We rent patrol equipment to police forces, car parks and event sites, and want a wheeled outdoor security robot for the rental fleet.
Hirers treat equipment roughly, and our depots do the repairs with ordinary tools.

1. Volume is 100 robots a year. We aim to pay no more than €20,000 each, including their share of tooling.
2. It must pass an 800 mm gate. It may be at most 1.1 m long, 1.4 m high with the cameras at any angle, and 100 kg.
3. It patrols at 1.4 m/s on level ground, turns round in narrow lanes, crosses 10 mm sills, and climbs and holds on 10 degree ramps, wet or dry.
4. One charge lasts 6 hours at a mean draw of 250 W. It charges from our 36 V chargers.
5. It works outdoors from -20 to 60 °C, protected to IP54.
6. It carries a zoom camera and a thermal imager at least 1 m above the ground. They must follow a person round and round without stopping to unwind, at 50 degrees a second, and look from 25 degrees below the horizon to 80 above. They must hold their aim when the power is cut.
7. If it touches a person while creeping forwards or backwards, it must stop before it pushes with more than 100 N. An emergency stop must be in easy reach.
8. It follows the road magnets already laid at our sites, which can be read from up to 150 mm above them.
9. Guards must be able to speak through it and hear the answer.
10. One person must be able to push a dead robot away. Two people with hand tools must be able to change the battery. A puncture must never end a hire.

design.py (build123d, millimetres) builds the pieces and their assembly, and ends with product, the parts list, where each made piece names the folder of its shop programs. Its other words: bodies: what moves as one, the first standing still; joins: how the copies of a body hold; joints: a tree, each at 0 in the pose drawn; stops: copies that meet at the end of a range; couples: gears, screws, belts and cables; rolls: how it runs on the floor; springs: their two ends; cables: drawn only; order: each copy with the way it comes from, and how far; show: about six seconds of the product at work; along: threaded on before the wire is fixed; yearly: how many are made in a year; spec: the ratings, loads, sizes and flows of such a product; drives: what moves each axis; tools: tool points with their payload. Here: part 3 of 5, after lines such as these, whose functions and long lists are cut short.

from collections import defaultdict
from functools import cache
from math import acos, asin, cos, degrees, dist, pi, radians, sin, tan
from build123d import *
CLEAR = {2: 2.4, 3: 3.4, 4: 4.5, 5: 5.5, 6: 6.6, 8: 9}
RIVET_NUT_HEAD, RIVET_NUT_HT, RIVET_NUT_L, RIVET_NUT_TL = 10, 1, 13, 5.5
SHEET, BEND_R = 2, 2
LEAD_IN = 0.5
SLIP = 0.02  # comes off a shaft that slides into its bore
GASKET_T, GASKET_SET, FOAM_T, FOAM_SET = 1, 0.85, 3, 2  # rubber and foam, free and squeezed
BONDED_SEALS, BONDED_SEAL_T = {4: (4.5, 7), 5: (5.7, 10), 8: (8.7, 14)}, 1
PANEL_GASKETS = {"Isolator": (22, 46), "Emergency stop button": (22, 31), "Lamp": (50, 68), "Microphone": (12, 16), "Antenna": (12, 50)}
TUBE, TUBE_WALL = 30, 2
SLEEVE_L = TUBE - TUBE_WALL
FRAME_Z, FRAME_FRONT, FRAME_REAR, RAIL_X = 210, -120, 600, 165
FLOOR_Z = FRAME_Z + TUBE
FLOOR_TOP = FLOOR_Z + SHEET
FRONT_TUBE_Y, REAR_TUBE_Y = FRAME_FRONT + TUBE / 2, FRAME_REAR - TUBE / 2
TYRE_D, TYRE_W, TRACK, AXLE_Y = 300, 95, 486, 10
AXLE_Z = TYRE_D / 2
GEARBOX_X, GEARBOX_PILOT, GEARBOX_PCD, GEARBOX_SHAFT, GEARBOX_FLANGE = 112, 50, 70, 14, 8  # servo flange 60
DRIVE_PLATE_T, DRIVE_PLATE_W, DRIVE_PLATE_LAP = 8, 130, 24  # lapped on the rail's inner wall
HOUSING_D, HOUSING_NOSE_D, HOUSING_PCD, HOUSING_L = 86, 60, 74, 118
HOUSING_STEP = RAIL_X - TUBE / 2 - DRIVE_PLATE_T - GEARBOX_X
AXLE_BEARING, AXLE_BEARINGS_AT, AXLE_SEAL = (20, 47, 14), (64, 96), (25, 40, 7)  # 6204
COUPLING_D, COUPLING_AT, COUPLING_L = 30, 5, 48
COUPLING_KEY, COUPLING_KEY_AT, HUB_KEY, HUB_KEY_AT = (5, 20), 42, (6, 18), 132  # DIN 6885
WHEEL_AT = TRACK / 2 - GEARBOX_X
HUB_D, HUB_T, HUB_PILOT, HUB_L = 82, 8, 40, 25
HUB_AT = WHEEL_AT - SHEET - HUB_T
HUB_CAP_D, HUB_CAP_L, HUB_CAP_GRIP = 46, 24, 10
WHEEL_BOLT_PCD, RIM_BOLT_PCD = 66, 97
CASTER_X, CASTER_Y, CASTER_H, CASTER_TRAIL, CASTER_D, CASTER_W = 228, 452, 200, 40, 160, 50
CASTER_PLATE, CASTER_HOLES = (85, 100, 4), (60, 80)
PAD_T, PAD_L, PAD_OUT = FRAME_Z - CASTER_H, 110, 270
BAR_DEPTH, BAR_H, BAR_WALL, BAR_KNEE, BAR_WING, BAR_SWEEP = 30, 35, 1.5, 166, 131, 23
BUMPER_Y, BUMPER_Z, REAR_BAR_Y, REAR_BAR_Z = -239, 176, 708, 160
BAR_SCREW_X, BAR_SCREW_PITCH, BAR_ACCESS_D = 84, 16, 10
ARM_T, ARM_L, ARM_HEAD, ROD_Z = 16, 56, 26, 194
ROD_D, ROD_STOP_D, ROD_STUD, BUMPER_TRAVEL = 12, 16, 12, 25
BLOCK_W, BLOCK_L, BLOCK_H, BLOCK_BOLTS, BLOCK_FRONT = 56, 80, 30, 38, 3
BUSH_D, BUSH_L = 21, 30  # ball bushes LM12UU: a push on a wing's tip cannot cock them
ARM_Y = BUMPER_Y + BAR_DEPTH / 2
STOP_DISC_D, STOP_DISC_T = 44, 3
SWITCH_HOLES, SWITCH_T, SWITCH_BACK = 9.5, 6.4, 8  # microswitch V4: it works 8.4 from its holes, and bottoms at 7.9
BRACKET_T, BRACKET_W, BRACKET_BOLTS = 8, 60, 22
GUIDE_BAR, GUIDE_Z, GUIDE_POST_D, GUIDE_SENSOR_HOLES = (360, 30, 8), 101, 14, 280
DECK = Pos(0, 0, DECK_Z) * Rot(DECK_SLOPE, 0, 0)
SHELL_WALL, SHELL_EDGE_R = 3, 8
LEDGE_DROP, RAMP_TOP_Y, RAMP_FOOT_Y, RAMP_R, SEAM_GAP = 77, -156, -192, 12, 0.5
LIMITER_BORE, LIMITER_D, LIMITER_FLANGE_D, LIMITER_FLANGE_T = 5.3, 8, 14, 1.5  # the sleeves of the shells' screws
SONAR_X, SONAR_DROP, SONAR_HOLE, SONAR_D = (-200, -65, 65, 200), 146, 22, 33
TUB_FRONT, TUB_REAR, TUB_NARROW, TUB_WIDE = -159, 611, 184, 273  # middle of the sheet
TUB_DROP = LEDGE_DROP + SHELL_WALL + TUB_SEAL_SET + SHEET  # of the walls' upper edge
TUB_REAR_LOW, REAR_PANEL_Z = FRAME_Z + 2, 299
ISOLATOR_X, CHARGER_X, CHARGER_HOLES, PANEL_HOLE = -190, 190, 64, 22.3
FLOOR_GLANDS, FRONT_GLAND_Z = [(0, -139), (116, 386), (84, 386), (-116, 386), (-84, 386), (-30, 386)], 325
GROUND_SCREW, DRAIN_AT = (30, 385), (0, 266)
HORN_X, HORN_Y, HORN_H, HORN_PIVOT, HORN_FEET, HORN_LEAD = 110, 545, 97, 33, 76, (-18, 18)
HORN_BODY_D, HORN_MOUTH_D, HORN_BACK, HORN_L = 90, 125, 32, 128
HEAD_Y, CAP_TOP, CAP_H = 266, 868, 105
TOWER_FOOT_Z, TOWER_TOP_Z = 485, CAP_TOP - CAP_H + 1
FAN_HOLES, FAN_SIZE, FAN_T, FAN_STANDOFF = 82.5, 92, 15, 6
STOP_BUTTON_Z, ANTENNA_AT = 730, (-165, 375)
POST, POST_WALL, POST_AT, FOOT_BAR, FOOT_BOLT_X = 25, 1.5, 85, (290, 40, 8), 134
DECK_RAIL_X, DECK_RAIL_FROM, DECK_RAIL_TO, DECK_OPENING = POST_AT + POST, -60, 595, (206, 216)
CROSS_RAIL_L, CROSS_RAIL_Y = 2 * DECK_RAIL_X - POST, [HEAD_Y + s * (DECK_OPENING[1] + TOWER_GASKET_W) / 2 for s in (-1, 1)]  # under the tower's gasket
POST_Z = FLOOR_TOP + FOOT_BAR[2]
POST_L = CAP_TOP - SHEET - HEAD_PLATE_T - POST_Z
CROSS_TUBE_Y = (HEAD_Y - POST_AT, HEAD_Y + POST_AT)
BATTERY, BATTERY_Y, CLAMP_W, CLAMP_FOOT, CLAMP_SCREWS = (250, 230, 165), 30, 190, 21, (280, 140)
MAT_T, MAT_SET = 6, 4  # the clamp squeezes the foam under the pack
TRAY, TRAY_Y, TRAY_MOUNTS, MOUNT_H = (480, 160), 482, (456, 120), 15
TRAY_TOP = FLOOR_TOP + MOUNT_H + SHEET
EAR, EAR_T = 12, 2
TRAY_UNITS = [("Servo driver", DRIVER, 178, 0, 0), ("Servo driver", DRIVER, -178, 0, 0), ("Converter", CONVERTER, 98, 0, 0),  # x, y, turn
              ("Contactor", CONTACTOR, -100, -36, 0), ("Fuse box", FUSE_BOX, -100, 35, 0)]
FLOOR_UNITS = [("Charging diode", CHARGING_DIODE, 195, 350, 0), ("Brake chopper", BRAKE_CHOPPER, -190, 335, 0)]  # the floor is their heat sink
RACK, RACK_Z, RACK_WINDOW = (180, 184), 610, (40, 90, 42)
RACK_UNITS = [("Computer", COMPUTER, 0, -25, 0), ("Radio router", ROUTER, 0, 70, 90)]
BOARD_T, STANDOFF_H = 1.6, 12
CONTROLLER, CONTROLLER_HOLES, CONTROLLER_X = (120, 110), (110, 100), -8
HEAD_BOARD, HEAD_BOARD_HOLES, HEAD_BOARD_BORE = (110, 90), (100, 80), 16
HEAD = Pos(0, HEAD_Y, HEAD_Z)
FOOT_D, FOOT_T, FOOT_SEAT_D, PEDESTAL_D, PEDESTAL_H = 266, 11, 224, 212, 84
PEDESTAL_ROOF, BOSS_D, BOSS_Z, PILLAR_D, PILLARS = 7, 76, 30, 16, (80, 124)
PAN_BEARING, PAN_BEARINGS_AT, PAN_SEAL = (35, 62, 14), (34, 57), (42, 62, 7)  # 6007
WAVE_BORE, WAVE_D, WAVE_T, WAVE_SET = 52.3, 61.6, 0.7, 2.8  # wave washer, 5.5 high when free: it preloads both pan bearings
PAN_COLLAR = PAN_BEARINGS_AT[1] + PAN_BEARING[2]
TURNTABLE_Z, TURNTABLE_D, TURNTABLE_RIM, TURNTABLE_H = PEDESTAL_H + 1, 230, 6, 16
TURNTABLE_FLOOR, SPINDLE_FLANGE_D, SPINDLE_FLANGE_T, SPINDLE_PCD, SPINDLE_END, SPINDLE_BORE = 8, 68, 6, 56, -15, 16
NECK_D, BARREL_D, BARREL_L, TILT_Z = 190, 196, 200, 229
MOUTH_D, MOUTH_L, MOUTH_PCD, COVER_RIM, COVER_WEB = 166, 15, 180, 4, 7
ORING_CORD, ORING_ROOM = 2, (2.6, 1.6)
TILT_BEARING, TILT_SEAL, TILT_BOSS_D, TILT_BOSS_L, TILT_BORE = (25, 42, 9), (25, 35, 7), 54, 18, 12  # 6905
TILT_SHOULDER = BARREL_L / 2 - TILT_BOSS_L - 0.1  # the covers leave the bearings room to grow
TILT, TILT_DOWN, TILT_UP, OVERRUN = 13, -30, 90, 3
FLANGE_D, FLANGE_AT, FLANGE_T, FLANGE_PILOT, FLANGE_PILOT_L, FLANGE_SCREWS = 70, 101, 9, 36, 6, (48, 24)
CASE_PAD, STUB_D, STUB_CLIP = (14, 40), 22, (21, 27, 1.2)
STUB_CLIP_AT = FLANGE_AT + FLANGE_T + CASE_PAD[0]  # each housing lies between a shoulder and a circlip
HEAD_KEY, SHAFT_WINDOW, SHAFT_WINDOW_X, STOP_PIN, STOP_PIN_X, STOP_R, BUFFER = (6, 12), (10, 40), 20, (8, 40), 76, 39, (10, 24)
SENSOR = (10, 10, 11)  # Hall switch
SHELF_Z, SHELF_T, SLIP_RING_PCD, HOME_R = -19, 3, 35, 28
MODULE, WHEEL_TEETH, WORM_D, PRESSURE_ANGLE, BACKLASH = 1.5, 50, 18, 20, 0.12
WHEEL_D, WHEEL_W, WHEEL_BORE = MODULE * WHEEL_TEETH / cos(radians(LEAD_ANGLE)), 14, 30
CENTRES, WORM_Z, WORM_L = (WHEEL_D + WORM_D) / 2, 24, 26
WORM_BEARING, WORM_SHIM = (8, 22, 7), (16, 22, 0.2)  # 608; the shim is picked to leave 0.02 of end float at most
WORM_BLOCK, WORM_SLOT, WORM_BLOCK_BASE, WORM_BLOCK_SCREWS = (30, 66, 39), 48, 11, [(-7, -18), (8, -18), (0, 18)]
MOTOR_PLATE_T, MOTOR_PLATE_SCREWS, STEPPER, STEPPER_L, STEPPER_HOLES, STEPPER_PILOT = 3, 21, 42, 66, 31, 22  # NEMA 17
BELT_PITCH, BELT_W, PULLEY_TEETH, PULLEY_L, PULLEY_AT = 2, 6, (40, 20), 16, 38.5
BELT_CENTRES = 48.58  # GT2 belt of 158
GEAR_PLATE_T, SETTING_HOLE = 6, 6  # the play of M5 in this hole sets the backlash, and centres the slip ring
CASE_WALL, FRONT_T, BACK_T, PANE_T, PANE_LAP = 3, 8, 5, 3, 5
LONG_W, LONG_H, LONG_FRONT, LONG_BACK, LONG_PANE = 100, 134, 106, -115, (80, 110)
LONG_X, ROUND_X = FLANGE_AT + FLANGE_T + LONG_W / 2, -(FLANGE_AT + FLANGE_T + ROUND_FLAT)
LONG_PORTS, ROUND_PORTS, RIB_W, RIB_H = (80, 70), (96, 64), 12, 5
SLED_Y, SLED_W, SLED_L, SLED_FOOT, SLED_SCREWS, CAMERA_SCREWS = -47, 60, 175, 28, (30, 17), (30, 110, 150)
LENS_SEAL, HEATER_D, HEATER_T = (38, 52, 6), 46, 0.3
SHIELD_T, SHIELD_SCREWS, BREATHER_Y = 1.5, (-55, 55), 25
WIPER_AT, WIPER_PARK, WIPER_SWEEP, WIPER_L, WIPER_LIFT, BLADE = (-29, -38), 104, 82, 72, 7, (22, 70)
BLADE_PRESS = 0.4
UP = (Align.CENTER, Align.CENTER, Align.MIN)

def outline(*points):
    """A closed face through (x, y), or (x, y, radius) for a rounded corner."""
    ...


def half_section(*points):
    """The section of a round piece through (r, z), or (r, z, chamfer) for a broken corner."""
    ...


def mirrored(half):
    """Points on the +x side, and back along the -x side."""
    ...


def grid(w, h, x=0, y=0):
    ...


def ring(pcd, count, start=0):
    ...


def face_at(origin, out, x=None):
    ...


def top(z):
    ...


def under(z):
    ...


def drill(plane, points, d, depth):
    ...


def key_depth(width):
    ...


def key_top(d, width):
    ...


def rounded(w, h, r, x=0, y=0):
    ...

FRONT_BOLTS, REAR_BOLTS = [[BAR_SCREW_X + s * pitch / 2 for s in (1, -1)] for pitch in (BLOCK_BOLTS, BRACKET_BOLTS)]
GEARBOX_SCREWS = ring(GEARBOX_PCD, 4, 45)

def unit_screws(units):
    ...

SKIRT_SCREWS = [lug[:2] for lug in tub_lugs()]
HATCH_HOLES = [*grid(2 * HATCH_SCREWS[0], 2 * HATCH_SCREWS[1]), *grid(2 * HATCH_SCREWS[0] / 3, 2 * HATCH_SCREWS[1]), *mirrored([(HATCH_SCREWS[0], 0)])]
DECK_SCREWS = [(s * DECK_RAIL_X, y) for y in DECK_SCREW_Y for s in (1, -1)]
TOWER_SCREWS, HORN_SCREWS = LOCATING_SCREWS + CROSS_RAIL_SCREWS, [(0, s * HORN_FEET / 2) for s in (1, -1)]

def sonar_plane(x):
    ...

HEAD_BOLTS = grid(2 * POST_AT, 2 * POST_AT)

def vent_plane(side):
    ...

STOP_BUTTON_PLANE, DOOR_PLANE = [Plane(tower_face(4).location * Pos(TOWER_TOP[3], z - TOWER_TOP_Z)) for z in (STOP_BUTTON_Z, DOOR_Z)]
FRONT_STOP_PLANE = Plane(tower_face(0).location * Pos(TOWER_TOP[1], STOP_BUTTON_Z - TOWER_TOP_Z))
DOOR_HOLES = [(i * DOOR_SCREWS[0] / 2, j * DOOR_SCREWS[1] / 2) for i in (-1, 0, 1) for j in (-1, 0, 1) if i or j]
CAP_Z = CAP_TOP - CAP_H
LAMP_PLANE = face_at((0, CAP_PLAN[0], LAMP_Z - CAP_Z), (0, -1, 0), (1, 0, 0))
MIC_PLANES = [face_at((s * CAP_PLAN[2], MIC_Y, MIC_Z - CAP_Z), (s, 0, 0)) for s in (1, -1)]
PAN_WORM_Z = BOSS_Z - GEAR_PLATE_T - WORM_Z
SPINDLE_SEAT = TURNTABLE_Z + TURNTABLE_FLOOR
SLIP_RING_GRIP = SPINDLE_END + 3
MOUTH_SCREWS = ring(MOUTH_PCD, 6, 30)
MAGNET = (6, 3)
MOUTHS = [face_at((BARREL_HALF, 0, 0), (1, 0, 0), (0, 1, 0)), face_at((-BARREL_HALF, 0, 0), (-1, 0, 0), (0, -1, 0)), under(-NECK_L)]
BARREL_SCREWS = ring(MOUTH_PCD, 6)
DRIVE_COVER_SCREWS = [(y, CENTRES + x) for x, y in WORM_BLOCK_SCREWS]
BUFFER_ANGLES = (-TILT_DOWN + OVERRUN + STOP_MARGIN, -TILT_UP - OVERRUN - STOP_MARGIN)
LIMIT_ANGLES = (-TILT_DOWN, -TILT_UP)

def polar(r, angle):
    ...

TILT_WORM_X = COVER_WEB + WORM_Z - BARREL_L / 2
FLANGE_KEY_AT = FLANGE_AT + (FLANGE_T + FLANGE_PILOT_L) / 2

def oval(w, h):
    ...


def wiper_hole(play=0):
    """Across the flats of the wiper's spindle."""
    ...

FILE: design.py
def make_horn():
    """A re-entrant horn; its mouth points to +y."""
    body, mouth, end = HORN_BODY_D / 2, HORN_MOUTH_D / 2, HORN_L - HORN_BACK
    bell = outline((0, -HORN_BACK), (body - 12, -HORN_BACK, 10), (body, -14, 14), (body, 2), (body - 3, 2), (body - 3, 5), (body + 2, 5, 1), (mouth - 2.5, end - 6), (mouth, end - 6, 1), (mouth, end, 1),
                   (mouth - 4, end), (body - 5, 16), (18, 16), (26, end - 22, 8), (0, end - 10))
    with BuildPart() as horn:
        revolve(top(HORN_H) * bell, Axis((0, 0, HORN_H), (0, 1, 0)))
        extrude(Plane.YZ * outline((-9, HORN_PIVOT - 9, 8), (9, HORN_PIVOT - 9, 8), (9, HORN_H - body + 6), (-14, HORN_H - body + 6)), 4, both=True)
        drill(Plane.YZ.offset(4), [(0, HORN_PIVOT)], CLEAR[6], 8)
    return horn.part


def make_stepper():
    with BuildPart() as motor:
        extrude(rounded(STEPPER, STEPPER, 4), 18 - STEPPER_L)
        extrude(rounded(STEPPER - 3, STEPPER - 3, 6), -STEPPER_L)  # encoder
        Cylinder(STEPPER_PILOT / 2, 2, align=UP)
        drill(top(2), [(0, 0)], 5.05, 22)
        drill(top(0), grid(STEPPER_HOLES, STEPPER_HOLES), 3, 4.5)
    return motor.part


def make_stepper_shaft():
    with BuildPart() as shaft:
        revolve(half_section((0, -20), (2.5, -20), (2.5, 24, 0.3), (0, 24)), Axis.Z)
        with Locations((2, 0, 6)):
            Box(2, 6, 20, align=(Align.MIN, Align.CENTER, Align.MIN), mode=Mode.SUBTRACT)
    return shaft.part


def pulley_r(teeth):
    return teeth * BELT_PITCH / 2 / pi - 0.254


def pulley(teeth, bore, hub):
    r = pulley_r(teeth)
    with BuildPart() as wheel:
        revolve(half_section((bore / 2, 0), (r + 2, 0), (r + 2, 1), (r - 1, 1), (r - 1, 8), (r + 2, 8), (r + 2, 9), (hub / 2, 9), (hub / 2, PULLEY_L), (bore / 2, PULLEY_L)), Axis.Z)
        with BuildSketch(top(1)):
            Circle(r)
            Circle(r - 1.2, mode=Mode.SUBTRACT)
            with PolarLocations(r, teeth):
                Rectangle(1.5, 1.15, mode=Mode.SUBTRACT)
        extrude(amount=7)
        drill(face_at((hub / 2, 0, 12.5), (1, 0, 0)), [(0, 0)], 3, hub / 2)
    return wheel.part


def make_belt():
    def loop(more):
        big, small = [pulley_r(n) + more for n in PULLEY_TEETH]
        lean = degrees(acos((big - small) / BELT_CENTRES))
        a, b = Vector(*polar(big, lean)), Vector(*polar(small, lean)) + Vector(BELT_CENTRES, 0)
        c, d = Vector(b.X, -b.Y), Vector(a.X, -a.Y)
        return Face(Wire([Edge.make_three_point_arc(a, (-big, 0), d), Edge.make_line(d, c), Edge.make_three_point_arc(c, (BELT_CENTRES + small, 0), b), Edge.make_line(b, a)]))
    with BuildPart() as belt:
        extrude(loop(0.65) - loop(0.01), BELT_W / 2, both=True)
    return belt.part


def make_slip_ring():
    with BuildPart() as capsule:
        revolve(half_section((0, -40), (11, -40), (11, -2.4), (22, -2.4), (22, 0), (11, 0), (11, 3), (4.05, 3), (4.05, -20), (0, -20)), Axis.Z)
        drill(top(0), ring(SLIP_RING_PCD, 3), CLEAR[3], 2.4)
    return capsule.part


def make_slip_ring_rotor():
    grip = SPINDLE_END - SHELF_Z + SHELF_T
    with BuildPart() as rotor:
        revolve(half_section((0, -20), (4, -20), (4, grip - 1), (SPINDLE_BORE / 2 - 0.05, grip - 1), (SPINDLE_BORE / 2 - 0.05, grip + 10, LEAD_IN), (0, grip + 10)), Axis.Z)
    return rotor.part


def make_hall_switch():
    """The screw stands at the origin, the sensing block lies toward -x and looks up."""
    w, length, h = SENSOR
    with BuildPart() as switch:
        extrude(rounded(w, length, 1, -10), h)
        extrude(rounded(18, 8, 1, -5), 3)
        drill(top(3), [(0, 0)], CLEAR[3], 3)
    return switch.part


ZOOM_BODY, ZOOM_BACK, ZOOM_FRONT, ZOOM_STANDOFF = (50, 54, 100), 62, 185, 20
THERMAL_BODY, THERMAL_BACK, THERMAL_FRONT = (42, 52, 70), 101, 209
LAMP_AXIS, LAMP_BACK, IR_SCREWS = 76, 135, (110, 122)
CAMERA_FEET = [(s * CAMERA_SCREWS[0] / 2, z) for s in (1, -1) for z in CAMERA_SCREWS[1:]]


def block_camera(body, back, front):
    """It stands on y = 0, and looks along z."""
    w, h, length = body
    with BuildPart() as camera:
        extrude(top(back) * rounded(w, h, 3, 0, h / 2), length)
        with Locations((0, h / 2, back + length)):
            Cylinder(22, front - back - length, align=UP)
        drill(top(front), [(0, h / 2)], 38, 3)
        drill(Plane.XZ, CAMERA_FEET, 3, 7)
    return camera.part


def make_zoom_camera():
    return block_camera(ZOOM_BODY, ZOOM_BACK, ZOOM_FRONT)


def make_infrared_lamp():
    h = THERMAL_BODY[1]
    with BuildPart() as lamp:
        with Locations((0, LAMP_AXIS, LAMP_BACK)):
            Cylinder(21.5, 68, align=UP)
        extrude(Plane.XZ.offset(-h) * rounded(20, 80, 3, 0, 142), -3)
        drill(Plane.XZ.offset(-h), [(0, z) for z in IR_SCREWS], CLEAR[3], 3)
    return lamp.part


def make_thermal_camera():
    with BuildPart() as camera:
        add(block_camera(THERMAL_BODY, THERMAL_BACK, THERMAL_FRONT))
        drill(Plane.XZ.offset(5 - THERMAL_BODY[1]), [(0, z) for z in IR_SCREWS], 3, 5)
    return camera.part


def make_wiper_motor():
    """Its shoulder lies behind the front plate, whose face is z = 0."""
    with BuildPart() as motor:
        revolve(half_section((0, -FRONT_T - 58), (10, -FRONT_T - 58), (10, -FRONT_T), (5, -FRONT_T), (5, 4), (2.98, 4), (2.98, -20), (0, -20)), Axis.Z)
    return motor.part


def make_wiper_spindle():
    with BuildPart() as spindle:
        revolve(half_section((0, -20), (2.95, -20), (2.95, WIPER_LIFT), (0, WIPER_LIFT)), Axis.Z)
        extrude(top(WIPER_LIFT) * wiper_hole(), SHIELD_T - 0.1)
        with Locations((0, 0, WIPER_LIFT)):
            Cylinder(1.5, SHIELD_T + 4, align=UP)
    return spindle.part


def make_wiper_blade():
    with BuildPart() as blade:
        extrude(Plane.YZ.offset(BLADE[0]) * outline(*mirrored([(0.4, -WIPER_LIFT - BLADE_PRESS), (1, -3), (2, -3), (2, 0)])), BLADE[1] - BLADE[0])
    return blade.part


def make_long_window():
    with BuildPart() as pane:
        extrude(oval(*LONG_PANE), -PANE_T)
    return pane.part


def make_sonar_collar():
    with BuildPart() as collar:
        revolve(half_section((9, -16), (SONAR_HOLE / 2, -16), (SONAR_HOLE / 2, 0), (SONAR_D / 2, 0), (SONAR_D / 2, 3, 1), (SONAR_D / 2 - 2.5, 3), (SONAR_D / 2 - 2.5, 1), (9, 1)), Axis.Z)
    return collar.part


def make_sonar():
    with BuildPart() as sonar:
        revolve(half_section((0, -22), (9, -22), (9, 1), (SONAR_D / 2 - 2.5, 1), (SONAR_D / 2 - 2.5, 3.5, 0.5), (0, 3.5)), Axis.Z)
    return sonar.part


# ======== Where each copy sits, and how the robot goes together

places, bodies = defaultdict(list), defaultdict(list, chassis=[])
order, joins, joints, couples, drives, stops, springs = [], [], [], [], [], [], []
FLIP, OUT, IN = Rot(180, 0, 0), (0, 0, 1), (0, 0, -1)
SIDES = ((1, "left"), (-1, "right"))
LOCKS = defaultdict(lambda: ", thread lock", {**dict.fromkeys(("M6x16", "M6x25"), ""),  # these go into lock nuts
                                              **dict.fromkeys(("M2x10", "M3x5", "M3x6", "M4x20", "M5x16", "M5x20", "M5x25"), ", nylon patch")})  # these may touch plastics


def point(frame, *p):
    return [round(v, 3) for v in (frame * Pos(*p)).position]


def way(frame, v):
    return [round(c, 5) for c in (frame * Pos(*v)).position - frame.position]


def spots(frame, points, z=0, turn=Location()):
    return [frame * Pos(x, y, z) * turn for x, y in points]


def put(piece, at, on="chassis"):
    places[piece].append(at)
    name = f"{piece}-{len(places[piece])}"
    bodies[on].append(name)
    return name


def fit(steps, piece, at, come=OUT, travel=60, on="chassis", join=None):
    """Puts one copy, or several that come the same way; come is in the piece's own axes."""
    frames = at if isinstance(at, list) else [at]
    names = [put(piece, frame, on) for frame in frames]
    steps.append({"put": names, "from": way(frames[0], come), "travel": travel} if steps else {"put": names})
    if join:
        joins.extend([name, *join] for name in names)
    return names[0]


def fit_unit(steps, parts, at, come=OUT, travel=60):
    """Puts the parts of one bought unit, each on its body."""
    names = [put(piece, at, on) for piece, on in parts]
    steps.append({"put": names, "from": way(at, come), "travel": travel})
    return names


def fit_group(steps, name, group, come, travel=None):
    """Puts what was built aside; without travel, come is a path."""
    steps.append({"group": name, "steps": group})
    steps.append({"put": ["@" + name], "from": list(come), "travel": travel} if travel else {"put": ["@" + name], "path": come})


def screw(kind, m, length):
    return f"{kind} screw M{m}x{length}" + LOCKS[f"M{m}x{length}"]


def screws(steps, kind, m, length, at, on="chassis"):
    for frame in at if isinstance(at, list) else [at]:
        fit(steps, screw(kind, m, length), frame, travel=length + 2, on=on)


def sealed_screws(steps, kind, m, length, at, on="chassis"):
    """Screws whose holes lead inside."""
    for frame in at:
        fit(steps, f"Bonded seal M{m}", frame, travel=length + 2, on=on)
        screws(steps, kind, m, length, frame * Pos(0, 0, BONDED_SEAL_T), on)


def on_gasket(steps, piece, frame):
    """Lays a unit's gasket on the panel, if it has a loose one, and gives the unit's place."""
    if piece not in PANEL_GASKETS:
        return frame
    fit(steps, f"{piece} gasket", frame, travel=20)
    return frame * Pos(0, 0, GASKET_SET)


def panel_fit(steps, piece, frame, nut, wall, depth):
    """A unit through a hole, and its nut from behind."""
    fit(steps, piece, on_gasket(steps, piece, frame), travel=depth + 5)
    fit(steps, nut, frame * Pos(0, 0, -wall) * FLIP, travel=depth + 2)


def bearing(steps, name, at, come, travel, inner_on, outer_on="chassis"):
    """Only the turning inner ring sits tight; the outer ring slides in its H7 bore."""
    return fit_unit(steps, [(f"{name} inner ring", inner_on), (f"{name} outer ring", outer_on)], at, come, travel)[0]


def hinge(name, on, frame, axis=OUT, moves=None, **more):
    joints.append({"name": name, "type": "hinge", "on": on, "moves": moves or name, "at": point(frame, 0, 0, 0), "axis": way(frame, axis), **more})


def build_chassis():
    middle, rail_x = FRAME_Z + TUBE / 2, lambda s: Pos(s * RAIL_X, FRAME_FRONT, middle) * Rot(-90, 0, 0)
    rails = {1: fit(order, "Chassis rail", rail_x(1))}
    tubes = [fit(order, piece, Pos(0, y, middle)) for piece, y in (("Front tube", FRONT_TUBE_Y), *(("Cross tube", y) for y in CROSS_TUBE_Y), ("Rear tube", REAR_TUBE_Y))]
    rails[-1] = fit(order, "Chassis rail", rail_x(-1), (-1, 0, 0))
    for tube, row, y in zip(tubes, (FRONT_BOLTS, [FOOT_BOLT_X], [FOOT_BOLT_X], REAR_BOLTS), (FRONT_TUBE_Y, *CROSS_TUBE_Y, REAR_TUBE_Y)):
        z, come = (FLOOR_Z - SLEEVE_L, OUT) if y in CROSS_TUBE_Y else (FRAME_Z, IN)  # each is pressed home toward its screw's head, on a mandrel that the far wall's hole guides
        fit(order, "Bolt sleeve", spots(Location(), mirrored([(x, y) for x in row]), z), come, 35, join=(tube, "press"))
    for s, rail in rails.items():  # MIG fillets
        fit(order, "Bolt sleeve", Pos(s * RAIL_X, FRONT_TUBE_Y, FRAME_Z), IN, 35, join=(rail, "press"))
        joins.extend([tube, rail, "weld"] for tube in tubes)
        fit(order, "Drive plate", face_at((s * (RAIL_X - TUBE / 2 - DRIVE_PLATE_T / 2) - DRIVE_PLATE_T / 2, AXLE_Y, AXLE_Z), (1, 0, 0), (0, 1, 0)).location, (0, -1, 0), join=(rail, "weld"))
        fit(order, "Caster pad", Pos(s * CASTER_X, CASTER_Y, CASTER_H) * Rot(0, 0, 90 - 90 * s), IN, join=(rail, "weld"))


def build_drive(s, side):
    base, wheel = face_at((s * GEARBOX_X, AXLE_Y, AXLE_Z), (s, 0, 0), (0, 1, 0)).location, f"{side} wheel"
    at = lambda z, x=0: base * Pos(x, 0, z)
    shaft, unit = [], []
    axle = fit(shaft, "Axle", base, on=wheel)
    fit(shaft, "Coupling key", at(COUPLING_KEY_AT, GEARBOX_SHAFT / 2 - key_depth(COUPLING_KEY[0])), (1, 0, 0), 20, wheel, (axle, "press"))
    fit(shaft, "Hub key", at(HUB_KEY_AT, AXLE_BEARING[0] / 2 - key_depth(HUB_KEY[0])), (1, 0, 0), 20, wheel, (axle, "press"))
    housing = fit(unit, "Axle housing", base)
    fit(unit, "Axle seal", at(HOUSING_L - LEAD_IN) * FLIP, IN, 20, join=(housing, "press"))
    outer = bearing(unit, "Axle bearing", at(AXLE_BEARINGS_AT[1]), IN, 120, wheel)
    fit(unit, "Axle spacer", at(AXLE_BEARINGS_AT[0] + AXLE_BEARING[2]), IN, 120, wheel)
    inner = bearing(unit, "Axle bearing", at(AXLE_BEARINGS_AT[0]), IN, 120, wheel)
    joins.extend([race, axle, "press"] for race in (inner, outer))
    fit(unit, "Axle circlip", at(AXLE_BEARINGS_AT[0] - 1.75), IN, 80, join=(housing, "snap"))
    fit_group(unit, f"{side} axle", shaft, way(base, OUT), 100)
    fit(unit, "Axle lock nut", at(AXLE_BEARINGS_AT[0]) * FLIP, OUT, 80, wheel)
    fit(unit, "Coupling sleeve", at(COUPLING_AT), IN, 60, wheel)
    fit_group(order, f"{side} axle unit", unit, way(base, IN), 132)
    screws(order, "Cap", 6, 20, spots(base, ring(HOUSING_PCD, 4), HOUSING_STEP + DRIVE_PLATE_T))
    hinge(wheel, "chassis", base, (0, 0, s))
    return base, wheel


def build_motor(base, wheel):
    motor = fit_unit(order, [("Drive motor", "chassis"), ("Drive motor shaft", wheel)], base, IN, 30)
    screws(order, "Cap", 5, 45, spots(base, GEARBOX_SCREWS, HOUSING_STEP + DRIVE_PLATE_T))
    drives.append({"joint": wheel, "by": motor, "rated": 21, "peak": 45, "speed": 600, "brake": True})


def build_wheel(base, wheel):
    at, rim = lambda z: base * Pos(0, 0, z), []
    fit(order, "Hub", at(HUB_AT), on=wheel)
    fit(order, "Hub nut", at(HUB_AT + HUB_L), travel=20, on=wheel)
    tyre = fit(rim, "Tyre", at(WHEEL_AT), on=wheel)
    for turn in (Location(), FLIP):
        fit(rim, "Rim half", at(WHEEL_AT) * turn, on=wheel)
    screws(rim, "Cap", 6, 16, spots(base, ring(RIM_BOLT_PCD, 4), WHEEL_AT + SHEET), wheel)
    fit(rim, "Lock nut M6", spots(base, ring(RIM_BOLT_PCD, 4), WHEEL_AT - SHEET, FLIP), travel=20, on=wheel)
    fit_group(order, f"tyre and rim of the {wheel}", rim, way(base, OUT), 90)
    screws(order, "Cap", 8, 12, spots(base, ring(WHEEL_BOLT_PCD, 4), WHEEL_AT + SHEET), wheel)
    fit(order, "Hub cap", at(HUB_AT + HUB_L - HUB_CAP_GRIP), on=wheel, join=(f"Hub-{len(places['Hub'])}", "press"))
    return wheel, tyre


def build_caster(s, side):
    """With one caster off uneven ground the robot stands on three wheels, and the lighter drive wheel still bears 110 N."""
    plate, fork, wheel = Pos(s * CASTER_X, CASTER_Y, CASTER_H), f"{side} caster fork", f"{side} caster wheel"
    axle = plate * Pos(0, CASTER_TRAIL, CASTER_D / 2 - CASTER_H) * Rot(0, 90, 0)
    parts = [put("Caster plate", plate), put("Caster fork", plate, fork), put("Caster wheel", axle, wheel)]
    order.append({"put": parts, "from": IN, "travel": 60})
    screws(order, "Cap", 8, 25, spots(plate, grid(*CASTER_HOLES), PAD_T))
    for x, y in grid(*CASTER_HOLES):
        order.append({"put": [put("Nut M8", plate * Pos(x, y, -CASTER_PLATE[2]) * FLIP)], "path": [[0, 0, -11.6], [0, y, 0]]})
    hinge(f"{side} caster swivel", "chassis", plate, moves=fork)
    hinge(wheel, fork, axle)
    return wheel, parts[2]


REAR_PANEL = face_at((0, TUB_REAR + SHEET / 2, REAR_PANEL_Z), (0, 1, 0), (-1, 0, 0)).location

FLOOR, TRAY_AT, TUB_RIM = Pos(0, 0, FLOOR_TOP), Pos(0, TRAY_Y, TRAY_TOP), DECK * Pos(0, 0, SHEET - TUB_DROP)
RACK_AT = face_at((0, HEAD_Y - POST_AT + POST / 2 + SHEET, RACK_Z), (0, 1, 0), (-1, 0, 0)).location
CONTROLLER_AT = TRAY_AT * Pos(CONTROLLER_X, 0, 10 - SHEET)


def clinch(steps, m, frame, points, sheet, on="chassis"):
    """Clinch nuts behind a sheet whose face is the frame's z = 0."""
    fit(steps, f"Clinch nut M{m}", spots(frame, points, -SHEET, FLIP), travel=10, on=on, join=(sheet, "press"))


def build_tub():
    tub, back, brim = [], [], []
    floor = fit(tub, "Tub floor", Pos(0, 0, FLOOR_Z))
    clinch(tub, 5, FLOOR, grid(*CLAMP_SCREWS, 0, BATTERY_Y), floor)
    clinch(tub, 4, FLOOR, [*grid(*TRAY_MOUNTS, 0, TRAY_Y), *unit_screws(FLOOR_UNITS), GROUND_SCREW], floor)
    walls = [fit(tub, f"Tub {side} wall", Location(), (s, 0, 0)) for s, side in SIDES]
    charger = [(s * CHARGER_HOLES / 2 - CHARGER_X, 0) for s in (1, -1)]
    front, rear, rim = fit(tub, "Tub front wall", Location(), (0, -1, 0), 80), fit(back, "Tub rear wall", REAR_PANEL), fit(brim, "Tub rim", TUB_RIM * Pos(0, 0, -SHEET))
    clinch(back, 4, REAR_PANEL, HATCH_HOLES + charger, rear)
    clinch(brim, 5, TUB_RIM, SKIRT_SCREWS, rim)
    fit_group(tub, "rear wall", back, (0, 1, 0), 60)
    fit_group(tub, "rim", brim, OUT, 60)
    joins.extend([wall, sheet, "weld"] for wall in (*walls, front, rear) for sheet in (floor, rim))  # TIG, stitched and sealed
    joins.extend([wall, end, "weld"] for wall in walls for end in (front, rear))
    panel_fit(tub, "Drain plug", FLOOR * Pos(*DRAIN_AT, -SHEET) * FLIP, "Panel nut M12", SHEET, 6)
    for frame in (*spots(FLOOR, FLOOR_GLANDS, -SHEET, FLIP), face_at((0, TUB_FRONT + SHEET / 2, FRONT_GLAND_Z), (0, 1, 0)).location):
        fit(tub, "Cable gland", frame, travel=40)
        tub.append({"put": [put("Panel nut M16", frame * Pos(0, 0, -SHEET) * FLIP)], "path": [way(frame, (0, 0, -40)), [0, 20, 0]]})
    fit_group(order, "tub", tub, OUT, 80)
    fit(order, "Charging contacts", REAR_PANEL * Pos(-CHARGER_X, 0), travel=20)
    screws(order, "Button", 4, 16, spots(REAR_PANEL, charger, 10))
    panel_fit(order, "Isolator", REAR_PANEL * Pos(-ISOLATOR_X, 0), "Panel nut M22", SHEET, 43)


def shut(panel, gasket, frame, holes, *path):
    for piece, z in ((gasket, GASKET_SET - GASKET_T), (panel, GASKET_SET)):
        order.append({"put": [put(piece, frame * Pos(0, 0, z))], "path": [way(frame, move) for move in path]})
    screws(order, "Button", 4, 8, spots(frame, holes, GASKET_SET + SHEET))


def build_bar(name, frame, length, on):
    """A swept bar, welded and plugged, and the four screws inside it."""
    bar = []
    middle = fit(bar, "Bar middle", frame, on=on)
    ends = [frame * turn * Pos(BAR_KNEE, 0, 0) * Rot(0, 0, BAR_SWEEP) for turn in (Location(), Rot(0, 180, 0))]
    wings = [fit(bar, "Bar wing", end, (1, 0, 0), on=on, join=(middle, "weld")) for end in ends]
    for end, wing in zip(ends, wings):
        fit(bar, "Bar plug", end * face_at((BAR_WING, 0, 0), (1, 0, 0), (0, 1, 0)).location, travel=20, on=on, join=(wing, "press"))
    fit_group(order, name, bar, way(frame, (0, -1, 0)), 60)
    seat = frame * Plane.XZ.offset(BAR_WALL - BAR_DEPTH / 2).location
    fit(order, screw("Cap", 5, length), spots(seat, grid(2 * BAR_SCREW_X, BAR_SCREW_PITCH)), travel=45, on=on)


def build_bumper():
    for s, side in SIDES:
        x, guide, slide = s * BAR_SCREW_X, [], []
        at, along = Pos(x, FRAME_FRONT, ROD_Z), lambda y: face_at((x, y, ROD_Z), (0, 1, 0), (1, 0, 0)).location
        block = fit(guide, "Bumper block", at)
        for y in (BLOCK_FRONT, BLOCK_L - BUSH_L - 1):
            fit(guide, "Bumper bush", along(FRAME_FRONT + y), travel=BLOCK_L, join=(block, "glue"))  # retaining compound
        switch = at * Pos(0, BLOCK_L - SWITCH_BACK, FRAME_Z - ROD_Z) * Rot(0, 180, 0)
        fit_unit(guide, [("Bumper switch", "chassis"), ("Bumper switch plunger", "chassis")], switch, IN, 20)
        screws(guide, "Cap", 2, 10, spots(switch, [(k * SWITCH_HOLES / 2, 0) for k in (1, -1)], -SWITCH_T, FLIP))
        fit_group(order, f"{side} bumper guide", guide, IN, 40)
        screws(order, "Cap", 6, 45, spots(FLOOR, [(x + k * BLOCK_BOLTS / 2, FRONT_TUBE_Y) for k in (1, -1)]))
        fit(slide, "Bumper arm", face_at((x, ARM_Y, BUMPER_Z), (1, 0, 0), (0, 1, 0)).location, on="bumper")
        rod = fit(slide, "Bumper rod", along(ARM_Y + ARM_L), travel=20, on="bumper")  # set with thread lock
        spring = fit(slide, "Bumper spring", along(ARM_Y + ARM_L), travel=140, on="bumper")
        fit_group(order, f"{side} bumper slide", slide, (0, -1, 0), 100)
        disc = put("Stop disc", along(FRAME_FRONT + BLOCK_L), "bumper")
        order.append({"put": [disc], "path": [[0, 8, 0], [0, 0, -100]]})
        screws(order, "Cap", 6, 12, along(FRAME_FRONT + BLOCK_L + STOP_DISC_T), "bumper")
        springs.append({"copy": spring, "from": ["bumper", [x, ARM_Y + ARM_L, ROD_Z]], "to": ["chassis", [x, FRAME_FRONT, ROD_Z]]})
        fit(order, "Rear bracket", Pos(x, REAR_TUBE_Y, FRAME_Z), IN, 20)
        screws(order, "Cap", 6, 40, spots(FLOOR, [(x + k * BRACKET_BOLTS / 2, REAR_TUBE_Y) for k in (1, -1)]))
    build_bar("bumper bar", Pos(0, BUMPER_Y, BUMPER_Z), 12, "bumper")
    rear = Pos(0, REAR_BAR_Y, REAR_BAR_Z) * Rot(0, 0, 180)
    build_bar("rear bar", rear, 8, "chassis")
    fit(order, "Switching edge", rear, (0, -1, 0), 30, join=("Bar middle-2", "glue"))
    joints.append({"name": "bumper", "type": "slide", "on": "chassis", "moves": "bumper", "at": [0, FRAME_FRONT, ROD_Z], "axis": [0, 1, 0], "range": [0, BUMPER_TRAVEL]})
    stops.extend([{"joint": "bumper", "at": 0, "between": [disc, block]}, {"joint": "bumper", "at": BUMPER_TRAVEL, "between": [rod, block]}])


def build_guide():
    at, bar, posts = Pos(0, FRONT_TUBE_Y, GUIDE_Z), [], [(s * RAIL_X, 0) for s in (1, -1)]
    fit(order, "Guide post", spots(at, posts), IN, 20)
    screws(order, "Cap", 6, 45, spots(at, posts, FLOOR_TOP - GUIDE_Z))
    fit(bar, "Guide bar", at)
    fit(bar, "Guide sensor", at, travel=20)
    screws(bar, "Cap", 4, 25, spots(at, [(s * GUIDE_SENSOR_HOLES / 2, 0) for s in (1, -1)], 16))
    fit_group(order, "guide sensor", bar, IN, 40)
    screws(order, "Button", 6, 20, spots(at, posts, -GUIDE_BAR[2], FLIP))


def fit_units(steps, frame, units):
    for piece, _, x, y, turn in units:
        fit(steps, piece, frame * Pos(x, y) * Rot(0, 0, turn), travel=70)
    screws(steps, "Button", 4, 8, spots(frame, unit_screws(units), EAR_T))


def build_electrics():
    at, tray = FLOOR * Pos(0, BATTERY_Y), []
    fit(order, "Battery mat", at, travel=200, join=("Tub floor-1", "glue"))
    fit(order, "Battery", at * Pos(0, 0, MAT_SET), travel=200)
    fit(order, "Battery clamp", at, travel=200)
    screws(order, "Cap", 5, 8, spots(at, grid(*CLAMP_SCREWS), SHEET))
    sheet = fit(tray, "Electronics tray", TRAY_AT)
    clinch(tray, 4, TRAY_AT, unit_screws(TRAY_UNITS), sheet)
    fit(tray, "Standoff M3x10", spots(TRAY_AT, grid(*CONTROLLER_HOLES, CONTROLLER_X), -SHEET), IN, 15, join=(sheet, "press"))
    fit_units(tray, TRAY_AT, TRAY_UNITS)
    fit_units(order, FLOOR, FLOOR_UNITS)
    fit(tray, "Controller board", CONTROLLER_AT, travel=80)
    screws(tray, "Button", 3, 6, spots(CONTROLLER_AT, grid(*CONTROLLER_HOLES), BOARD_T))
    screws(order, "Button", 4, 8, spots(FLOOR, [GROUND_SCREW]))
    fit(order, "Tray mount", spots(FLOOR, grid(*TRAY_MOUNTS, 0, TRAY_Y)), travel=15)
    fit_group(order, "electronics", tray, OUT, 220)
    screws(order, "Button", 4, 8, spots(TRAY_AT, grid(*TRAY_MOUNTS)))


def build_tower_frame():
    frame, rail_top = [], -SHELL_WALL - RIVET_NUT_HT
    plate = fit(frame, "Head plate", Pos(0, HEAD_Y, POST_Z + POST_L))
    posts = {(x, y): fit(frame, "Tower post", Pos(x, HEAD_Y + y, POST_Z), IN, join=(plate, "weld")) for x, y in HEAD_BOLTS}
    rails = {}
    for s, _ in SIDES:
        bar = fit(frame, "Tower foot bar", Pos(0, HEAD_Y + s * POST_AT, FLOOR_TOP), IN)
        rails[s] = fit(frame, "Deck rail", DECK * Pos(s * DECK_RAIL_X, 0, rail_top - POST / 2), (s, 0, 0))
        joins.extend([post, bar, "weld"] for (x, y), post in posts.items() if s * y > 0)
        joins.extend([post, rails[s], "weld"] for (x, y), post in posts.items() if s * x > 0)
    crossings = {y: fit(frame, "Cross rail", DECK * Pos(0, y, rail_top - POST / 2), IN) for y in CROSS_RAIL_Y}
    joins.extend([crossing, rail, "weld"] for crossing in crossings.values() for rail in rails.values())
    rack = fit(frame, "Rack plate", RACK_AT)
    joins.extend([rack, post, "weld"] for (x, y), post in posts.items() if y < 0)
    clinch(frame, 4, RACK_AT, unit_screws(RACK_UNITS), rack)
    for y, crossing in crossings.items():
        fit(frame, "Rivet nut M5", DECK * Pos(0, y, rail_top), travel=15, join=(crossing, "crimp"))
        fit(frame, "Cross rail pad", DECK * Pos(0, y, rail_top), travel=10, join=(crossing, "glue"))
    for s, rail in rails.items():
        fit(frame, "Rivet nut M5", spots(DECK, [p for p in DECK_SCREWS if s * p[0] > 0], rail_top), travel=15, join=(rail, "crimp"))
        fit(frame, "Rail pad", DECK * Pos(s * DECK_RAIL_X, 0, rail_top), travel=10, join=(rail, "glue"))
    fit_units(frame, RACK_AT, RACK_UNITS)
    fit_group(order, "tower frame", frame, OUT, 240)
    # With these four out and the tower's leads unplugged through the hatch, shell, tower and head lift off as one and lay the pack and the tray open.
    screws(order, "Cap", 8, 40, spots(Location(), grid(2 * FOOT_BOLT_X, 2 * POST_AT, 0, HEAD_Y), FRAME_Z, FLIP))  # 10 N m, onto the cross tubes' lower walls


CAP_AT, HORN_AT = Pos(0, 0, CAP_Z), DECK * Pos(HORN_X, HORN_Y, FOAM_SET)


def shell_screws(sleeve_name, face, points, length):
    """The sleeves take the screws' pull, so that the plastic doesn't creep."""
    fit(order, sleeve_name, spots(face, points), travel=10)
    screws(order, "Button", 5, length, spots(face, points, LIMITER_FLANGE_T))


def build_skirt():
    skirt = []
    fit(skirt, "Skirt", DECK)
    for x in SONAR_X:
        at = DECK * sonar_plane(x).location
        fit_unit(skirt, [("Sonar collar", "chassis"), ("Sonar", "chassis")], at, travel=30)
        fit(skirt, "Panel nut M22", at * Pos(0, 0, -SHELL_WALL - 0.1) * FLIP, travel=22)
    fit(skirt, "Shell seal", DECK * Pos(0, 0, -LEDGE_DROP), travel=20, join=("Skirt-1", "glue"))
    fit(order, "Tub seal", TUB_RIM, travel=60, join=("Tub rim-1", "glue"))
    fit_group(order, "skirt", skirt, OUT, 200)
    shell_screws("Skirt sleeve", DECK * Pos(0, 0, -LEDGE_DROP), SKIRT_SCREWS, 16)


def build_covers():
    tower, cap = [], []
    fit(order, "Upper shell", DECK, way(DECK.inverse(), OUT), 560)
    fit(order, "Deck sleeve", spots(DECK, TOWER_SCREWS, -SHELL_WALL) + spots(HORN_AT, HORN_SCREWS, -FOAM_SET - SHELL_WALL), travel=10)
    shell_screws("Shell sleeve", DECK * Pos(-HORN_X, HORN_Y), HORN_SCREWS, 20)
    fit(order, "Tower gasket", DECK, way(DECK.inverse(), OUT), 420)
    sole = fit(tower, "Tower sole", DECK * Pos(0, 0, FOAM_SET))
    halves = [fit(tower, f"Tower {half}", Location(), join=(sole, "weld")) for half in ("front", "back")]
    collar = fit(tower, "Tower collar", Pos(0, 0, TOWER_TOP_Z))
    joins.extend([[*halves, "weld"], *([half, collar, "weld"] for half in halves)])  # TIG, ground flush
    fit(tower, "Cap seal", Pos(0, 0, TOWER_TOP_Z + SHEET), travel=20, join=(collar, "glue"))
    vent, holes = vent_plane(-1).location * FLIP, grid(FAN_HOLES, FAN_HOLES)
    fit(tower, "Standoff M4x6", spots(vent, holes), IN, 10, join=(halves[0], "press"))
    fit(tower, "Vent filter", vent * Pos(0, 0, SHEET), travel=10)  # its open notches sit on the standoffs; it pulls out from under the fan
    fit(tower, "Vent filter", vent_plane(1).location * FLIP * Pos(0, 0, SHEET), travel=10, join=(halves[0], "glue"))  # on self-adhesive hook tape, from which it peels for washing
    fit(tower, "Fan", vent * Pos(0, 0, FAN_STANDOFF), travel=30)  # blows filtered air in; it leaves by the other vent
    screws(tower, "Button", 4, 20, spots(vent, holes, FAN_STANDOFF + FAN_T))
    clinch(tower, 4, DOOR_PLANE.location, DOOR_HOLES, halves[1])
    fit_group(order, "tower", tower, OUT, 420)
    for at in spots(DECK, TOWER_SCREWS, FOAM_SET + SHEET):
        order.append({"put": [put(screw("Button", 5, 20), at)], "path": [way(at, (0, 0, 22)), [0, 0, 400]]})
    for plane in (STOP_BUTTON_PLANE, FRONT_STOP_PLANE):
        panel_fit(order, "Emergency stop button", plane.location, "Panel nut M22", SHEET, 45)
    fit(order, "Horn gasket", HORN_AT * Pos(0, 0, -FOAM_SET), travel=20)
    fit(order, "Horn stand", HORN_AT, travel=20)
    sealed_screws(order, "Button", 5, 25, spots(HORN_AT, HORN_SCREWS, 3))
    fit(order, "Horn", HORN_AT, travel=40)
    screws(order, "Cap", 6, 25, HORN_AT * face_at((-9, 0, HORN_PIVOT), (-1, 0, 0)).location)
    fit(order, "Lock nut M6", HORN_AT * face_at((9, 0, HORN_PIVOT), (1, 0, 0)).location, travel=15)
    lid = fit(cap, "Cap lid", Pos(0, 0, CAP_TOP - SHEET))
    bands = [fit(cap, f"Cap {half}", CAP_AT, IN, join=(lid, "weld")) for half in ("front", "back")]
    joins.append([*bands, "weld"])
    lamp = CAP_AT * LAMP_PLANE.location
    joins.append([*fit_unit(cap, [("Lamp", "chassis"), ("Lamp lens", "chassis")], on_gasket(cap, "Lamp", lamp), travel=40), "glue"])  # as the lamp is sold
    fit(cap, "Panel nut M50", lamp * Pos(0, 0, -SHEET) * FLIP, travel=36)
    for plane in MIC_PLANES:
        panel_fit(cap, "Microphone", CAP_AT * plane.location, "Panel nut M12", SHEET, 20)
    panel_fit(cap, "Antenna", Pos(*ANTENNA_AT, CAP_TOP), "Panel nut M12", SHEET, 14)
    fit_group(order, "cap", cap, OUT, 120)


def build_worm_drive(axis, seat, on, turned=0):
    """Block, worm, stepper and belt on their seat; the wheel, whose axis is the seat's z, stands turned by so many degrees."""
    steps, spindle, worm_body, motor_body = [], [], f"{axis} worm", f"{axis} motor"
    block_at = seat * Pos(CENTRES, 0, 0)
    worm_line = block_at * face_at((0, 0, WORM_Z), (0, 1, 0), (-1, 0, 0)).location
    worm_at, motor_at = worm_line * Rot(0, 0, -WHEEL_TEETH * turned), worm_line * Pos(0, BELT_CENTRES, WORM_BLOCK[1] / 2)
    worm = fit(spindle, "Worm", worm_at, on=worm_body)  # the mesh is packed with synthetic worm-gear grease, NLGI 2, -40 to 120 C
    far = bearing(spindle, "Worm bearing", worm_line * Pos(0, 0, -WORM_SLOT / 2 - WORM_BEARING[2]), IN, 15, worm_body, on)
    near = bearing(spindle, "Worm bearing", worm_line * Pos(0, 0, WORM_BLOCK[1] / 2 - WORM_BEARING[2] - WORM_SHIM[2]), OUT, 35, worm_body, on)
    joins.extend([race, worm, "press"] for race in (far, near))
    plate = worm_line * Pos(0, 0, WORM_BLOCK[1] / 2)
    fit(steps, "Worm block", block_at, on=on)
    fit_group(steps, f"{axis} worm and bearings", spindle, way(worm_line, OUT), 75)
    fit(steps, "Worm shim", plate * Pos(0, 0, -WORM_SHIM[2]), travel=30, on=on)
    fit(steps, "Motor plate", plate, travel=30, on=on)
    screws(steps, "Button", 3, 10, spots(plate, grid(MOTOR_PLATE_SCREWS, MOTOR_PLATE_SCREWS), MOTOR_PLATE_T), on)
    motor = fit_unit(steps, [("Stepper", on), ("Stepper shaft", motor_body)], motor_at, IN, 30)
    screws(steps, "Button", 3, 6, spots(motor_at, grid(STEPPER_HOLES, STEPPER_HOLES), MOTOR_PLATE_T), on)
    pulleys = []
    for piece, at, flat, body in (("Worm pulley", worm_at * Pos(0, 0, PULLEY_AT), 3.5, worm_body), ("Motor pulley", motor_at * Pos(0, 0, PULLEY_AT - WORM_BLOCK[1] / 2), 2, motor_body)):
        pulleys.append(fit(steps, piece, at, travel=25, on=body))
        screws(steps, "Set", 3, 5, at * face_at((flat + 5, 0, 12.5), (1, 0, 0)).location, body)
    belt = put("Belt", worm_line * Pos(0, 0, PULLEY_AT + 4.5) * Rot(0, 0, 90), on)
    steps.append({"put": [belt], "in_place": "wound"})  # it is endless, and is laid on with the motor slid in along its slots
    hinge(worm_body, on, worm_line)
    hinge(motor_body, on, motor_at)
    return steps, worm, motor, {"follows": motor_body, "drive": worm_body, "between": pulleys[::-1], "belt": belt}


BARREL = HEAD * Pos(0, 0, TILT_Z)
CAMERAS = BARREL * Rot(-TILT, 0, 0)
CASES = {"Long": CAMERAS * Pos(LONG_X, 0, 0) * Rot(90, 0, 0), "Round": CAMERAS * Pos(ROUND_X, 0, 0) * Rot(90, 0, 0)}
TILT_SEAT = BARREL * face_at((COVER_WEB - BARREL_L / 2, 0, 0), (1, 0, 0), (0, 0, 1)).location
PAN_SEAT = HEAD * under(BOSS_Z - GEAR_PLATE_T).location
TILT_SHAFT = CAMERAS * face_at((0, 0, 0), (1, 0, 0), (0, 0, 1)).location
IDLE_COVER, DRIVE_COVER = [BARREL * mouth.offset(COVER_RIM).location for mouth in MOUTHS[:2]]
HEAD_BOARD_AT = HEAD * Pos(0, 0, SPINDLE_SEAT + STANDOFF_H)
LIMIT_SWITCHES = [IDLE_COVER * Rot(0, 0, a) * Pos(STOP_R + 10, 0, -COVER_WEB) * FLIP for a in LIMIT_ANGLES]


def key_on(steps, shaft, frame, d, z, on):
    fit(steps, "Head key", frame * Pos(d / 2 - key_depth(HEAD_KEY[0]), 0, z), (1, 0, 0), 10, on, (shaft, "press"))


def build_cover(piece, at, steps):
    cover = fit(steps, piece, at, on="pan")
    fit(steps, "Tilt seal", at * Pos(0, 0, -LEAD_IN) * FLIP, IN, 15, "pan", (cover, "press"))
    fit(steps, "Mouth O-ring", at * Pos(0, 0, -COVER_RIM - ORING_ROOM[1] / 2), IN, 25, "pan")


def build_barrel(barrel):
    """The shaft comes with its cables threaded; they are plugged through the idle mouth, whose cover slides on last."""
    core, drive_side, idle_side = [], [], []
    shaft = fit(core, "Tilt shaft", TILT_SHAFT, on="tilt")
    key_on(core, shaft, TILT_SHAFT, WHEEL_BORE, TILT_WORM_X, "tilt")
    wheel = fit(core, "Worm wheel", TILT_SHAFT * Pos(0, 0, TILT_WORM_X), travel=200, on="tilt")
    fit(core, "Wheel circlip", TILT_SHAFT * Pos(0, 0, TILT_WORM_X + WHEEL_W / 2), travel=200, on="tilt", join=(shaft, "snap"))
    fit(core, "Stop pin", TILT_SHAFT * face_at((0, -TILT_BORE / 2, STOP_PIN_X), (0, -1, 0)).location, travel=15, on="tilt", join=(shaft, "press"))
    races = [bearing(core, "Tilt bearing", at * Pos(0, 0, TILT_SHOULDER - BARREL_L / 2), OUT, 50, "tilt", "pan") for at in (DRIVE_COVER, IDLE_COVER)]
    joins.extend([race, shaft, "press"] for race in races)
    build_cover("Drive cover", DRIVE_COVER, drive_side)
    build_cover("Idle cover", IDLE_COVER, idle_side)
    fit_group(drive_side, "tilt shaft", core, (1, 0, 0), 55)
    drive, worm, motor, belt = build_worm_drive("tilt", TILT_SEAT, "pan", -TILT)
    fit_group(drive_side, "tilt drive", drive, [way(TILT_SEAT, (9, 0, 0)), way(TILT_SEAT, (0, 0, 230))])
    sealed_screws(drive_side, "Button", 4, 16, spots(DRIVE_COVER, DRIVE_COVER_SCREWS), "pan")
    fit(idle_side, "Tilt buffer", spots(IDLE_COVER, [polar(STOP_R, a) for a in BUFFER_ANGLES], -COVER_WEB, FLIP), travel=15, on="pan")
    fit(idle_side, "Hall switch", LIMIT_SWITCHES, travel=25, on="pan")
    screws(idle_side, "Button", 3, 6, [at * Pos(0, 0, 3) for at in LIMIT_SWITCHES], "pan")
    for name, group, at, travel in (("drive side", drive_side, DRIVE_COVER, 235), ("idle side", idle_side, IDLE_COVER, 60)):
        fit_group(barrel, name, group, way(at, OUT), travel)
        screws(barrel, "Countersunk", 4, 12, spots(at, BARREL_SCREWS), "pan")
    for s, _ in SIDES:
        key_on(barrel, shaft, TILT_SHAFT, STUB_D, s * FLANGE_KEY_AT, "tilt")
    hinge("tilt", "pan", BARREL, (-1, 0, 0), range=[TILT_DOWN - TILT, TILT_UP - TILT])
    couples.extend([{"follows": "tilt worm", "drive": "tilt", "ratio": WHEEL_TEETH, "between": [worm, wheel]}, belt])
    drives.append({"joint": "tilt", "by": motor, "rated": 8, "peak": 14, "speed": 30, "brake": True})


def build_camera(kind, s, height, front, back, ports):
    at, case, inside, lie = CASES[kind], [], [], Rot(0, 0, 90 - 90 * s)
    flange = CAMERAS * face_at((s * FLANGE_AT, 0, 0), (s, 0, 0), (0, 0, 1)).location
    tube = fit(case, f"{kind} tube", at, on="tilt")
    face = fit(case, f"{kind} front", at * Pos(0, 0, front), travel=20, on="tilt", join=(tube, "weld"))
    pane = at * Pos(0, 0, front) if kind == "Long" else at * Pos(0, 0, front - PANE_T)
    window = fit(case, f"{kind} window", pane, travel=10, on="tilt", join=(face, "glue"))  # bedded in silicone
    fit(case, "Shaft O-ring", flange * Pos(0, 0, FLANGE_T + FLANGE_PILOT_L + ORING_ROOM[0] / 2), IN, 15, "tilt")
    fit(case, "Tilt flange", flange, IN, 20, "tilt")
    screws(case, "Countersunk", 5, 16, spots(flange, grid(*FLANGE_SCREWS[::-1]), 0, FLIP), "tilt")
    if kind == "Round":
        fit(case, "Window heater", pane * Pos(0, 0, -HEATER_T), IN, 210, "tilt", (window, "glue"))
        build_wiper(case, at * Pos(*WIPER_AT, front) * Rot(0, 0, WIPER_PARK))
    fit_group(order, f"{kind.lower()} housing", case, way(flange, OUT), 40)
    clip = put("Housing circlip", flange * Pos(0, 0, STUB_CLIP_AT - FLANGE_AT), "tilt")
    order.append({"put": [clip], "path": [way(flange, (0, 0, 25)), way(at, (0, 0, back - 20))]})  # through the open back, where the cables come out too
    joins.append([clip, "Tilt shaft-1", "snap"])
    for angle, r in ((0, key_top(STUB_D, HEAD_KEY[0])), (90, (STUB_D - SLIP) / 2)):
        fit(order, screw("Set", 4, 8), flange * face_at((*polar(r + 8, angle), FLANGE_T / 2), (*polar(1, angle), 0)).location, travel=28, on="tilt")
    sled_at, outside = at * lie * Pos(0, SLED_Y, back + BACK_T), at * lie * Pos(0, 0, back) * FLIP
    sled = fit(inside, "Camera sled", sled_at, on="tilt")
    feet = [(k * SLED_SCREWS[0] / 2, SLED_SCREWS[1]) for k in (1, -1)]
    fit(inside, "Clinch nut M4", spots(sled_at, feet, SHEET), travel=10, on="tilt", join=(sled, "press"))
    fit_group(inside, f"{kind.lower()} optics", build_thermal(sled_at) if kind == "Long" else build_zoom(sled_at), way(sled_at, (0, 1, 0)), 40)
    screws(inside, "Button", 3, 6, spots(sled_at * Plane.XZ.offset(SHEET).location, CAMERA_FEET), "tilt")
    fit(inside, f"{kind} back", at * Pos(0, 0, back), IN, 20, "tilt")
    sealed_screws(inside, "Button", 4, 10, spots(sled_at, feet, -BACK_T, FLIP), "tilt")
    fit(inside, "Breather", outside * Pos(0, -BREATHER_Y), travel=15, on="tilt")
    fit(order, f"{kind} gasket", at * Pos(0, 0, back + BACK_T), IN, 15, "tilt")
    fit_group(order, f"{kind.lower()} insert", inside, way(at, IN), 230)  # plugged in, then slid home
    screws(order, "Button", 4, 12, spots(outside, grid(*ports)), "tilt")
    fit(order, f"{kind} sunshield", at, (0, 1, 0), 120, "tilt")
    screws(order, "Button", 4, 8, [at * face_at((0, height / 2 + RIB_H + SHIELD_T, z), (0, 1, 0)).location for z in SHIELD_SCREWS], "tilt")


def build_thermal(sled_at):
    steps = []
    camera = fit(steps, "Thermal camera", sled_at, on="tilt")
    fit(steps, "Lens seal", sled_at * Pos(0, THERMAL_BODY[1] / 2, THERMAL_FRONT), travel=15, on="tilt", join=(camera, "glue"))
    fit(steps, "Infrared lamp", sled_at, (0, 1, 0), 20, "tilt")
    screws(steps, "Button", 3, 6, [sled_at * face_at((0, THERMAL_BODY[1] + 3, z), (0, 1, 0)).location for z in IR_SCREWS], "tilt")
    return steps


def build_zoom(sled_at):
    steps, at = [], sled_at * Pos(0, ZOOM_STANDOFF)
    fit(steps, "Zoom camera", at, on="tilt")
    fit(steps, "Camera standoff", spots(at * Plane.XZ.location, CAMERA_FEET), travel=10, on="tilt")
    return steps


def build_wiper(case, at):
    motor = fit_unit(case, [("Wiper motor", "tilt"), ("Wiper spindle", "wiper")], at, IN, 210)
    fit(case, "Wiper nut", at, travel=20, on="tilt")
    arm = []
    name = fit(arm, "Wiper arm", at * Pos(0, 0, WIPER_LIFT), on="wiper")
    fit(arm, "Wiper blade", at * Pos(0, 0, WIPER_LIFT), IN, 10, "wiper", (name, "glue"))
    fit_group(case, "wiper arm", arm, way(at, OUT), 20)
    fit(case, "Nut M3", at * Pos(0, 0, WIPER_LIFT + SHIELD_T), travel=10, on="wiper")
    hinge("wiper", "tilt", at, IN, range=[0, WIPER_SWEEP])
    drives.append({"joint": "wiper", "by": motor, "rated": 0.3, "peak": 0.6, "speed": 120})


def build_head():
    head, table, pan_plate, ring_unit = [], [], [], []
    at = lambda z: HEAD * Pos(0, 0, z)
    fit(table, "Turntable", at(TURNTABLE_Z), on="pan")
    spindle = fit(table, "Pan spindle", HEAD, travel=130, on="pan")
    screws(table, "Button", 4, 12, spots(HEAD, ring(SPINDLE_PCD, 6), SPINDLE_SEAT + SPINDLE_FLANGE_T), "pan")
    fit(table, "Hex standoff", spots(HEAD, grid(*HEAD_BOARD_HOLES), SPINDLE_SEAT), travel=20, on="pan")
    fit(table, "Head board", HEAD_BOARD_AT, travel=20, on="pan")
    screws(table, "Button", 3, 6, spots(HEAD_BOARD_AT, grid(*HEAD_BOARD_HOLES), BOARD_T), "pan")
    fit(table, "Mouth O-ring", at(TURNTABLE_Z + TURNTABLE_H + ORING_ROOM[1] / 2), travel=20, on="pan")
    fit(table, "T-body", BARREL, travel=40, on="pan")
    screws(table, "Countersunk", 4, 25, spots(HEAD, MOUTH_SCREWS, TURNTABLE_Z, FLIP), "pan")
    pedestal = fit(head, "Pedestal", HEAD)
    lower = bearing(head, "Pan bearing", at(PAN_BEARINGS_AT[0]), OUT, 60, "pan")
    fit(head, "Pan spacer", at(PAN_BEARINGS_AT[0] + PAN_BEARING[2]), on="pan")
    upper = bearing(head, "Pan bearing", at(PAN_BEARINGS_AT[1]), OUT, 60, "pan")
    joins.extend([race, spindle, "press"] for race in (lower, upper))
    fit(head, "Wave washer", at(PAN_COLLAR) * Rot(0, 0, 60), travel=25)
    fit(head, "Pan circlip", at(PAN_COLLAR + WAVE_SET), travel=25, join=(pedestal, "snap"))
    fit(head, "Pan seal", at(PEDESTAL_H - LEAD_IN) * FLIP, IN, 20, join=(pedestal, "press"))
    fit_group(head, "panning body", table, OUT, 110)
    fit(head, "Pan lock nut", at(PAN_BEARINGS_AT[0]) * FLIP, travel=60, on="pan")
    key_on(head, spindle, HEAD, WHEEL_BORE, PAN_WORM_Z, "pan")
    wheel = fit(head, "Worm wheel", PAN_SEAT * Pos(0, 0, WORM_Z), travel=30, on="pan")
    fit(head, "Home magnet", PAN_SEAT * Pos(-HOME_R, 0, WORM_Z + WHEEL_W / 2 - MAGNET[1]), travel=20, on="pan", join=(wheel, "glue"))
    fit(head, "Wheel circlip", at(PAN_WORM_Z - WHEEL_W / 2) * FLIP, travel=20, on="pan", join=(spindle, "snap"))
    drive, worm, motor, belt = build_worm_drive("pan", PAN_SEAT, "chassis")
    fit(drive, "Gear plate", PAN_SEAT, IN, 20)
    screws(drive, "Button", 4, 16, spots(PAN_SEAT, [(CENTRES + x, y) for x, y in WORM_BLOCK_SCREWS], -GEAR_PLATE_T, FLIP))
    fit_group(head, "pan drive", drive, [way(PAN_SEAT, (9, 0, 0)), way(PAN_SEAT, (0, 0, 70))])
    screws(head, "Cap", 5, 16, spots(PAN_SEAT, [(PILLARS[0] / 2, s * PILLARS[1] / 2) for s in (1, -1)]))
    fit(ring_unit, "Slip ring bracket", HEAD)
    fit_unit(ring_unit, [("Slip ring", "chassis"), ("Slip ring rotor", "pan")], at(SHELF_Z - SHELF_T), IN, 30)
    screws(ring_unit, "Button", 3, 6, spots(HEAD, ring(SLIP_RING_PCD, 3), SHELF_Z - SHELF_T - 2.4, FLIP))
    home = HEAD * Pos(-HOME_R, 10, SHELF_Z) * Rot(0, 0, 90)
    fit(ring_unit, "Hall switch", home, travel=15)
    screws(ring_unit, "Button", 3, 6, home * Pos(0, 0, 3))
    fit_group(head, "slip ring", ring_unit, [(0, 0, -13), (-12, 0, 0), (0, 0, -60)])
    screws(head, "Cap", 5, 12, spots(HEAD, [(-PILLARS[0] / 2, s * PILLARS[1] / 2) for s in (1, -1)], BOSS_Z - SHELF_T, FLIP))
    screws(head, "Set", 3, 5, HEAD * face_at((0, SPINDLE_BORE / 2 - 0.05 + 5, SLIP_RING_GRIP), (0, 1, 0)).location, "pan")
    build_barrel(head)
    fit(order, "Pedestal gasket", at(-GASKET_SET), travel=20)
    fit_group(order, "head", head, OUT, 90)
    sealed_screws(order, "Cap", 8, 25, spots(HEAD, HEAD_BOLTS, FOOT_T))
    hinge("pan", "chassis", HEAD)
    couples.extend([{"follows": "pan worm", "drive": "pan", "ratio": WHEEL_TEETH, "between": [worm, wheel]}, belt])
    drives.append({"joint": "pan", "by": motor, "rated": 6, "peak": 14, "speed": 60, "brake": True})


build_chassis()
axles = [build_drive(*side) for side in SIDES]
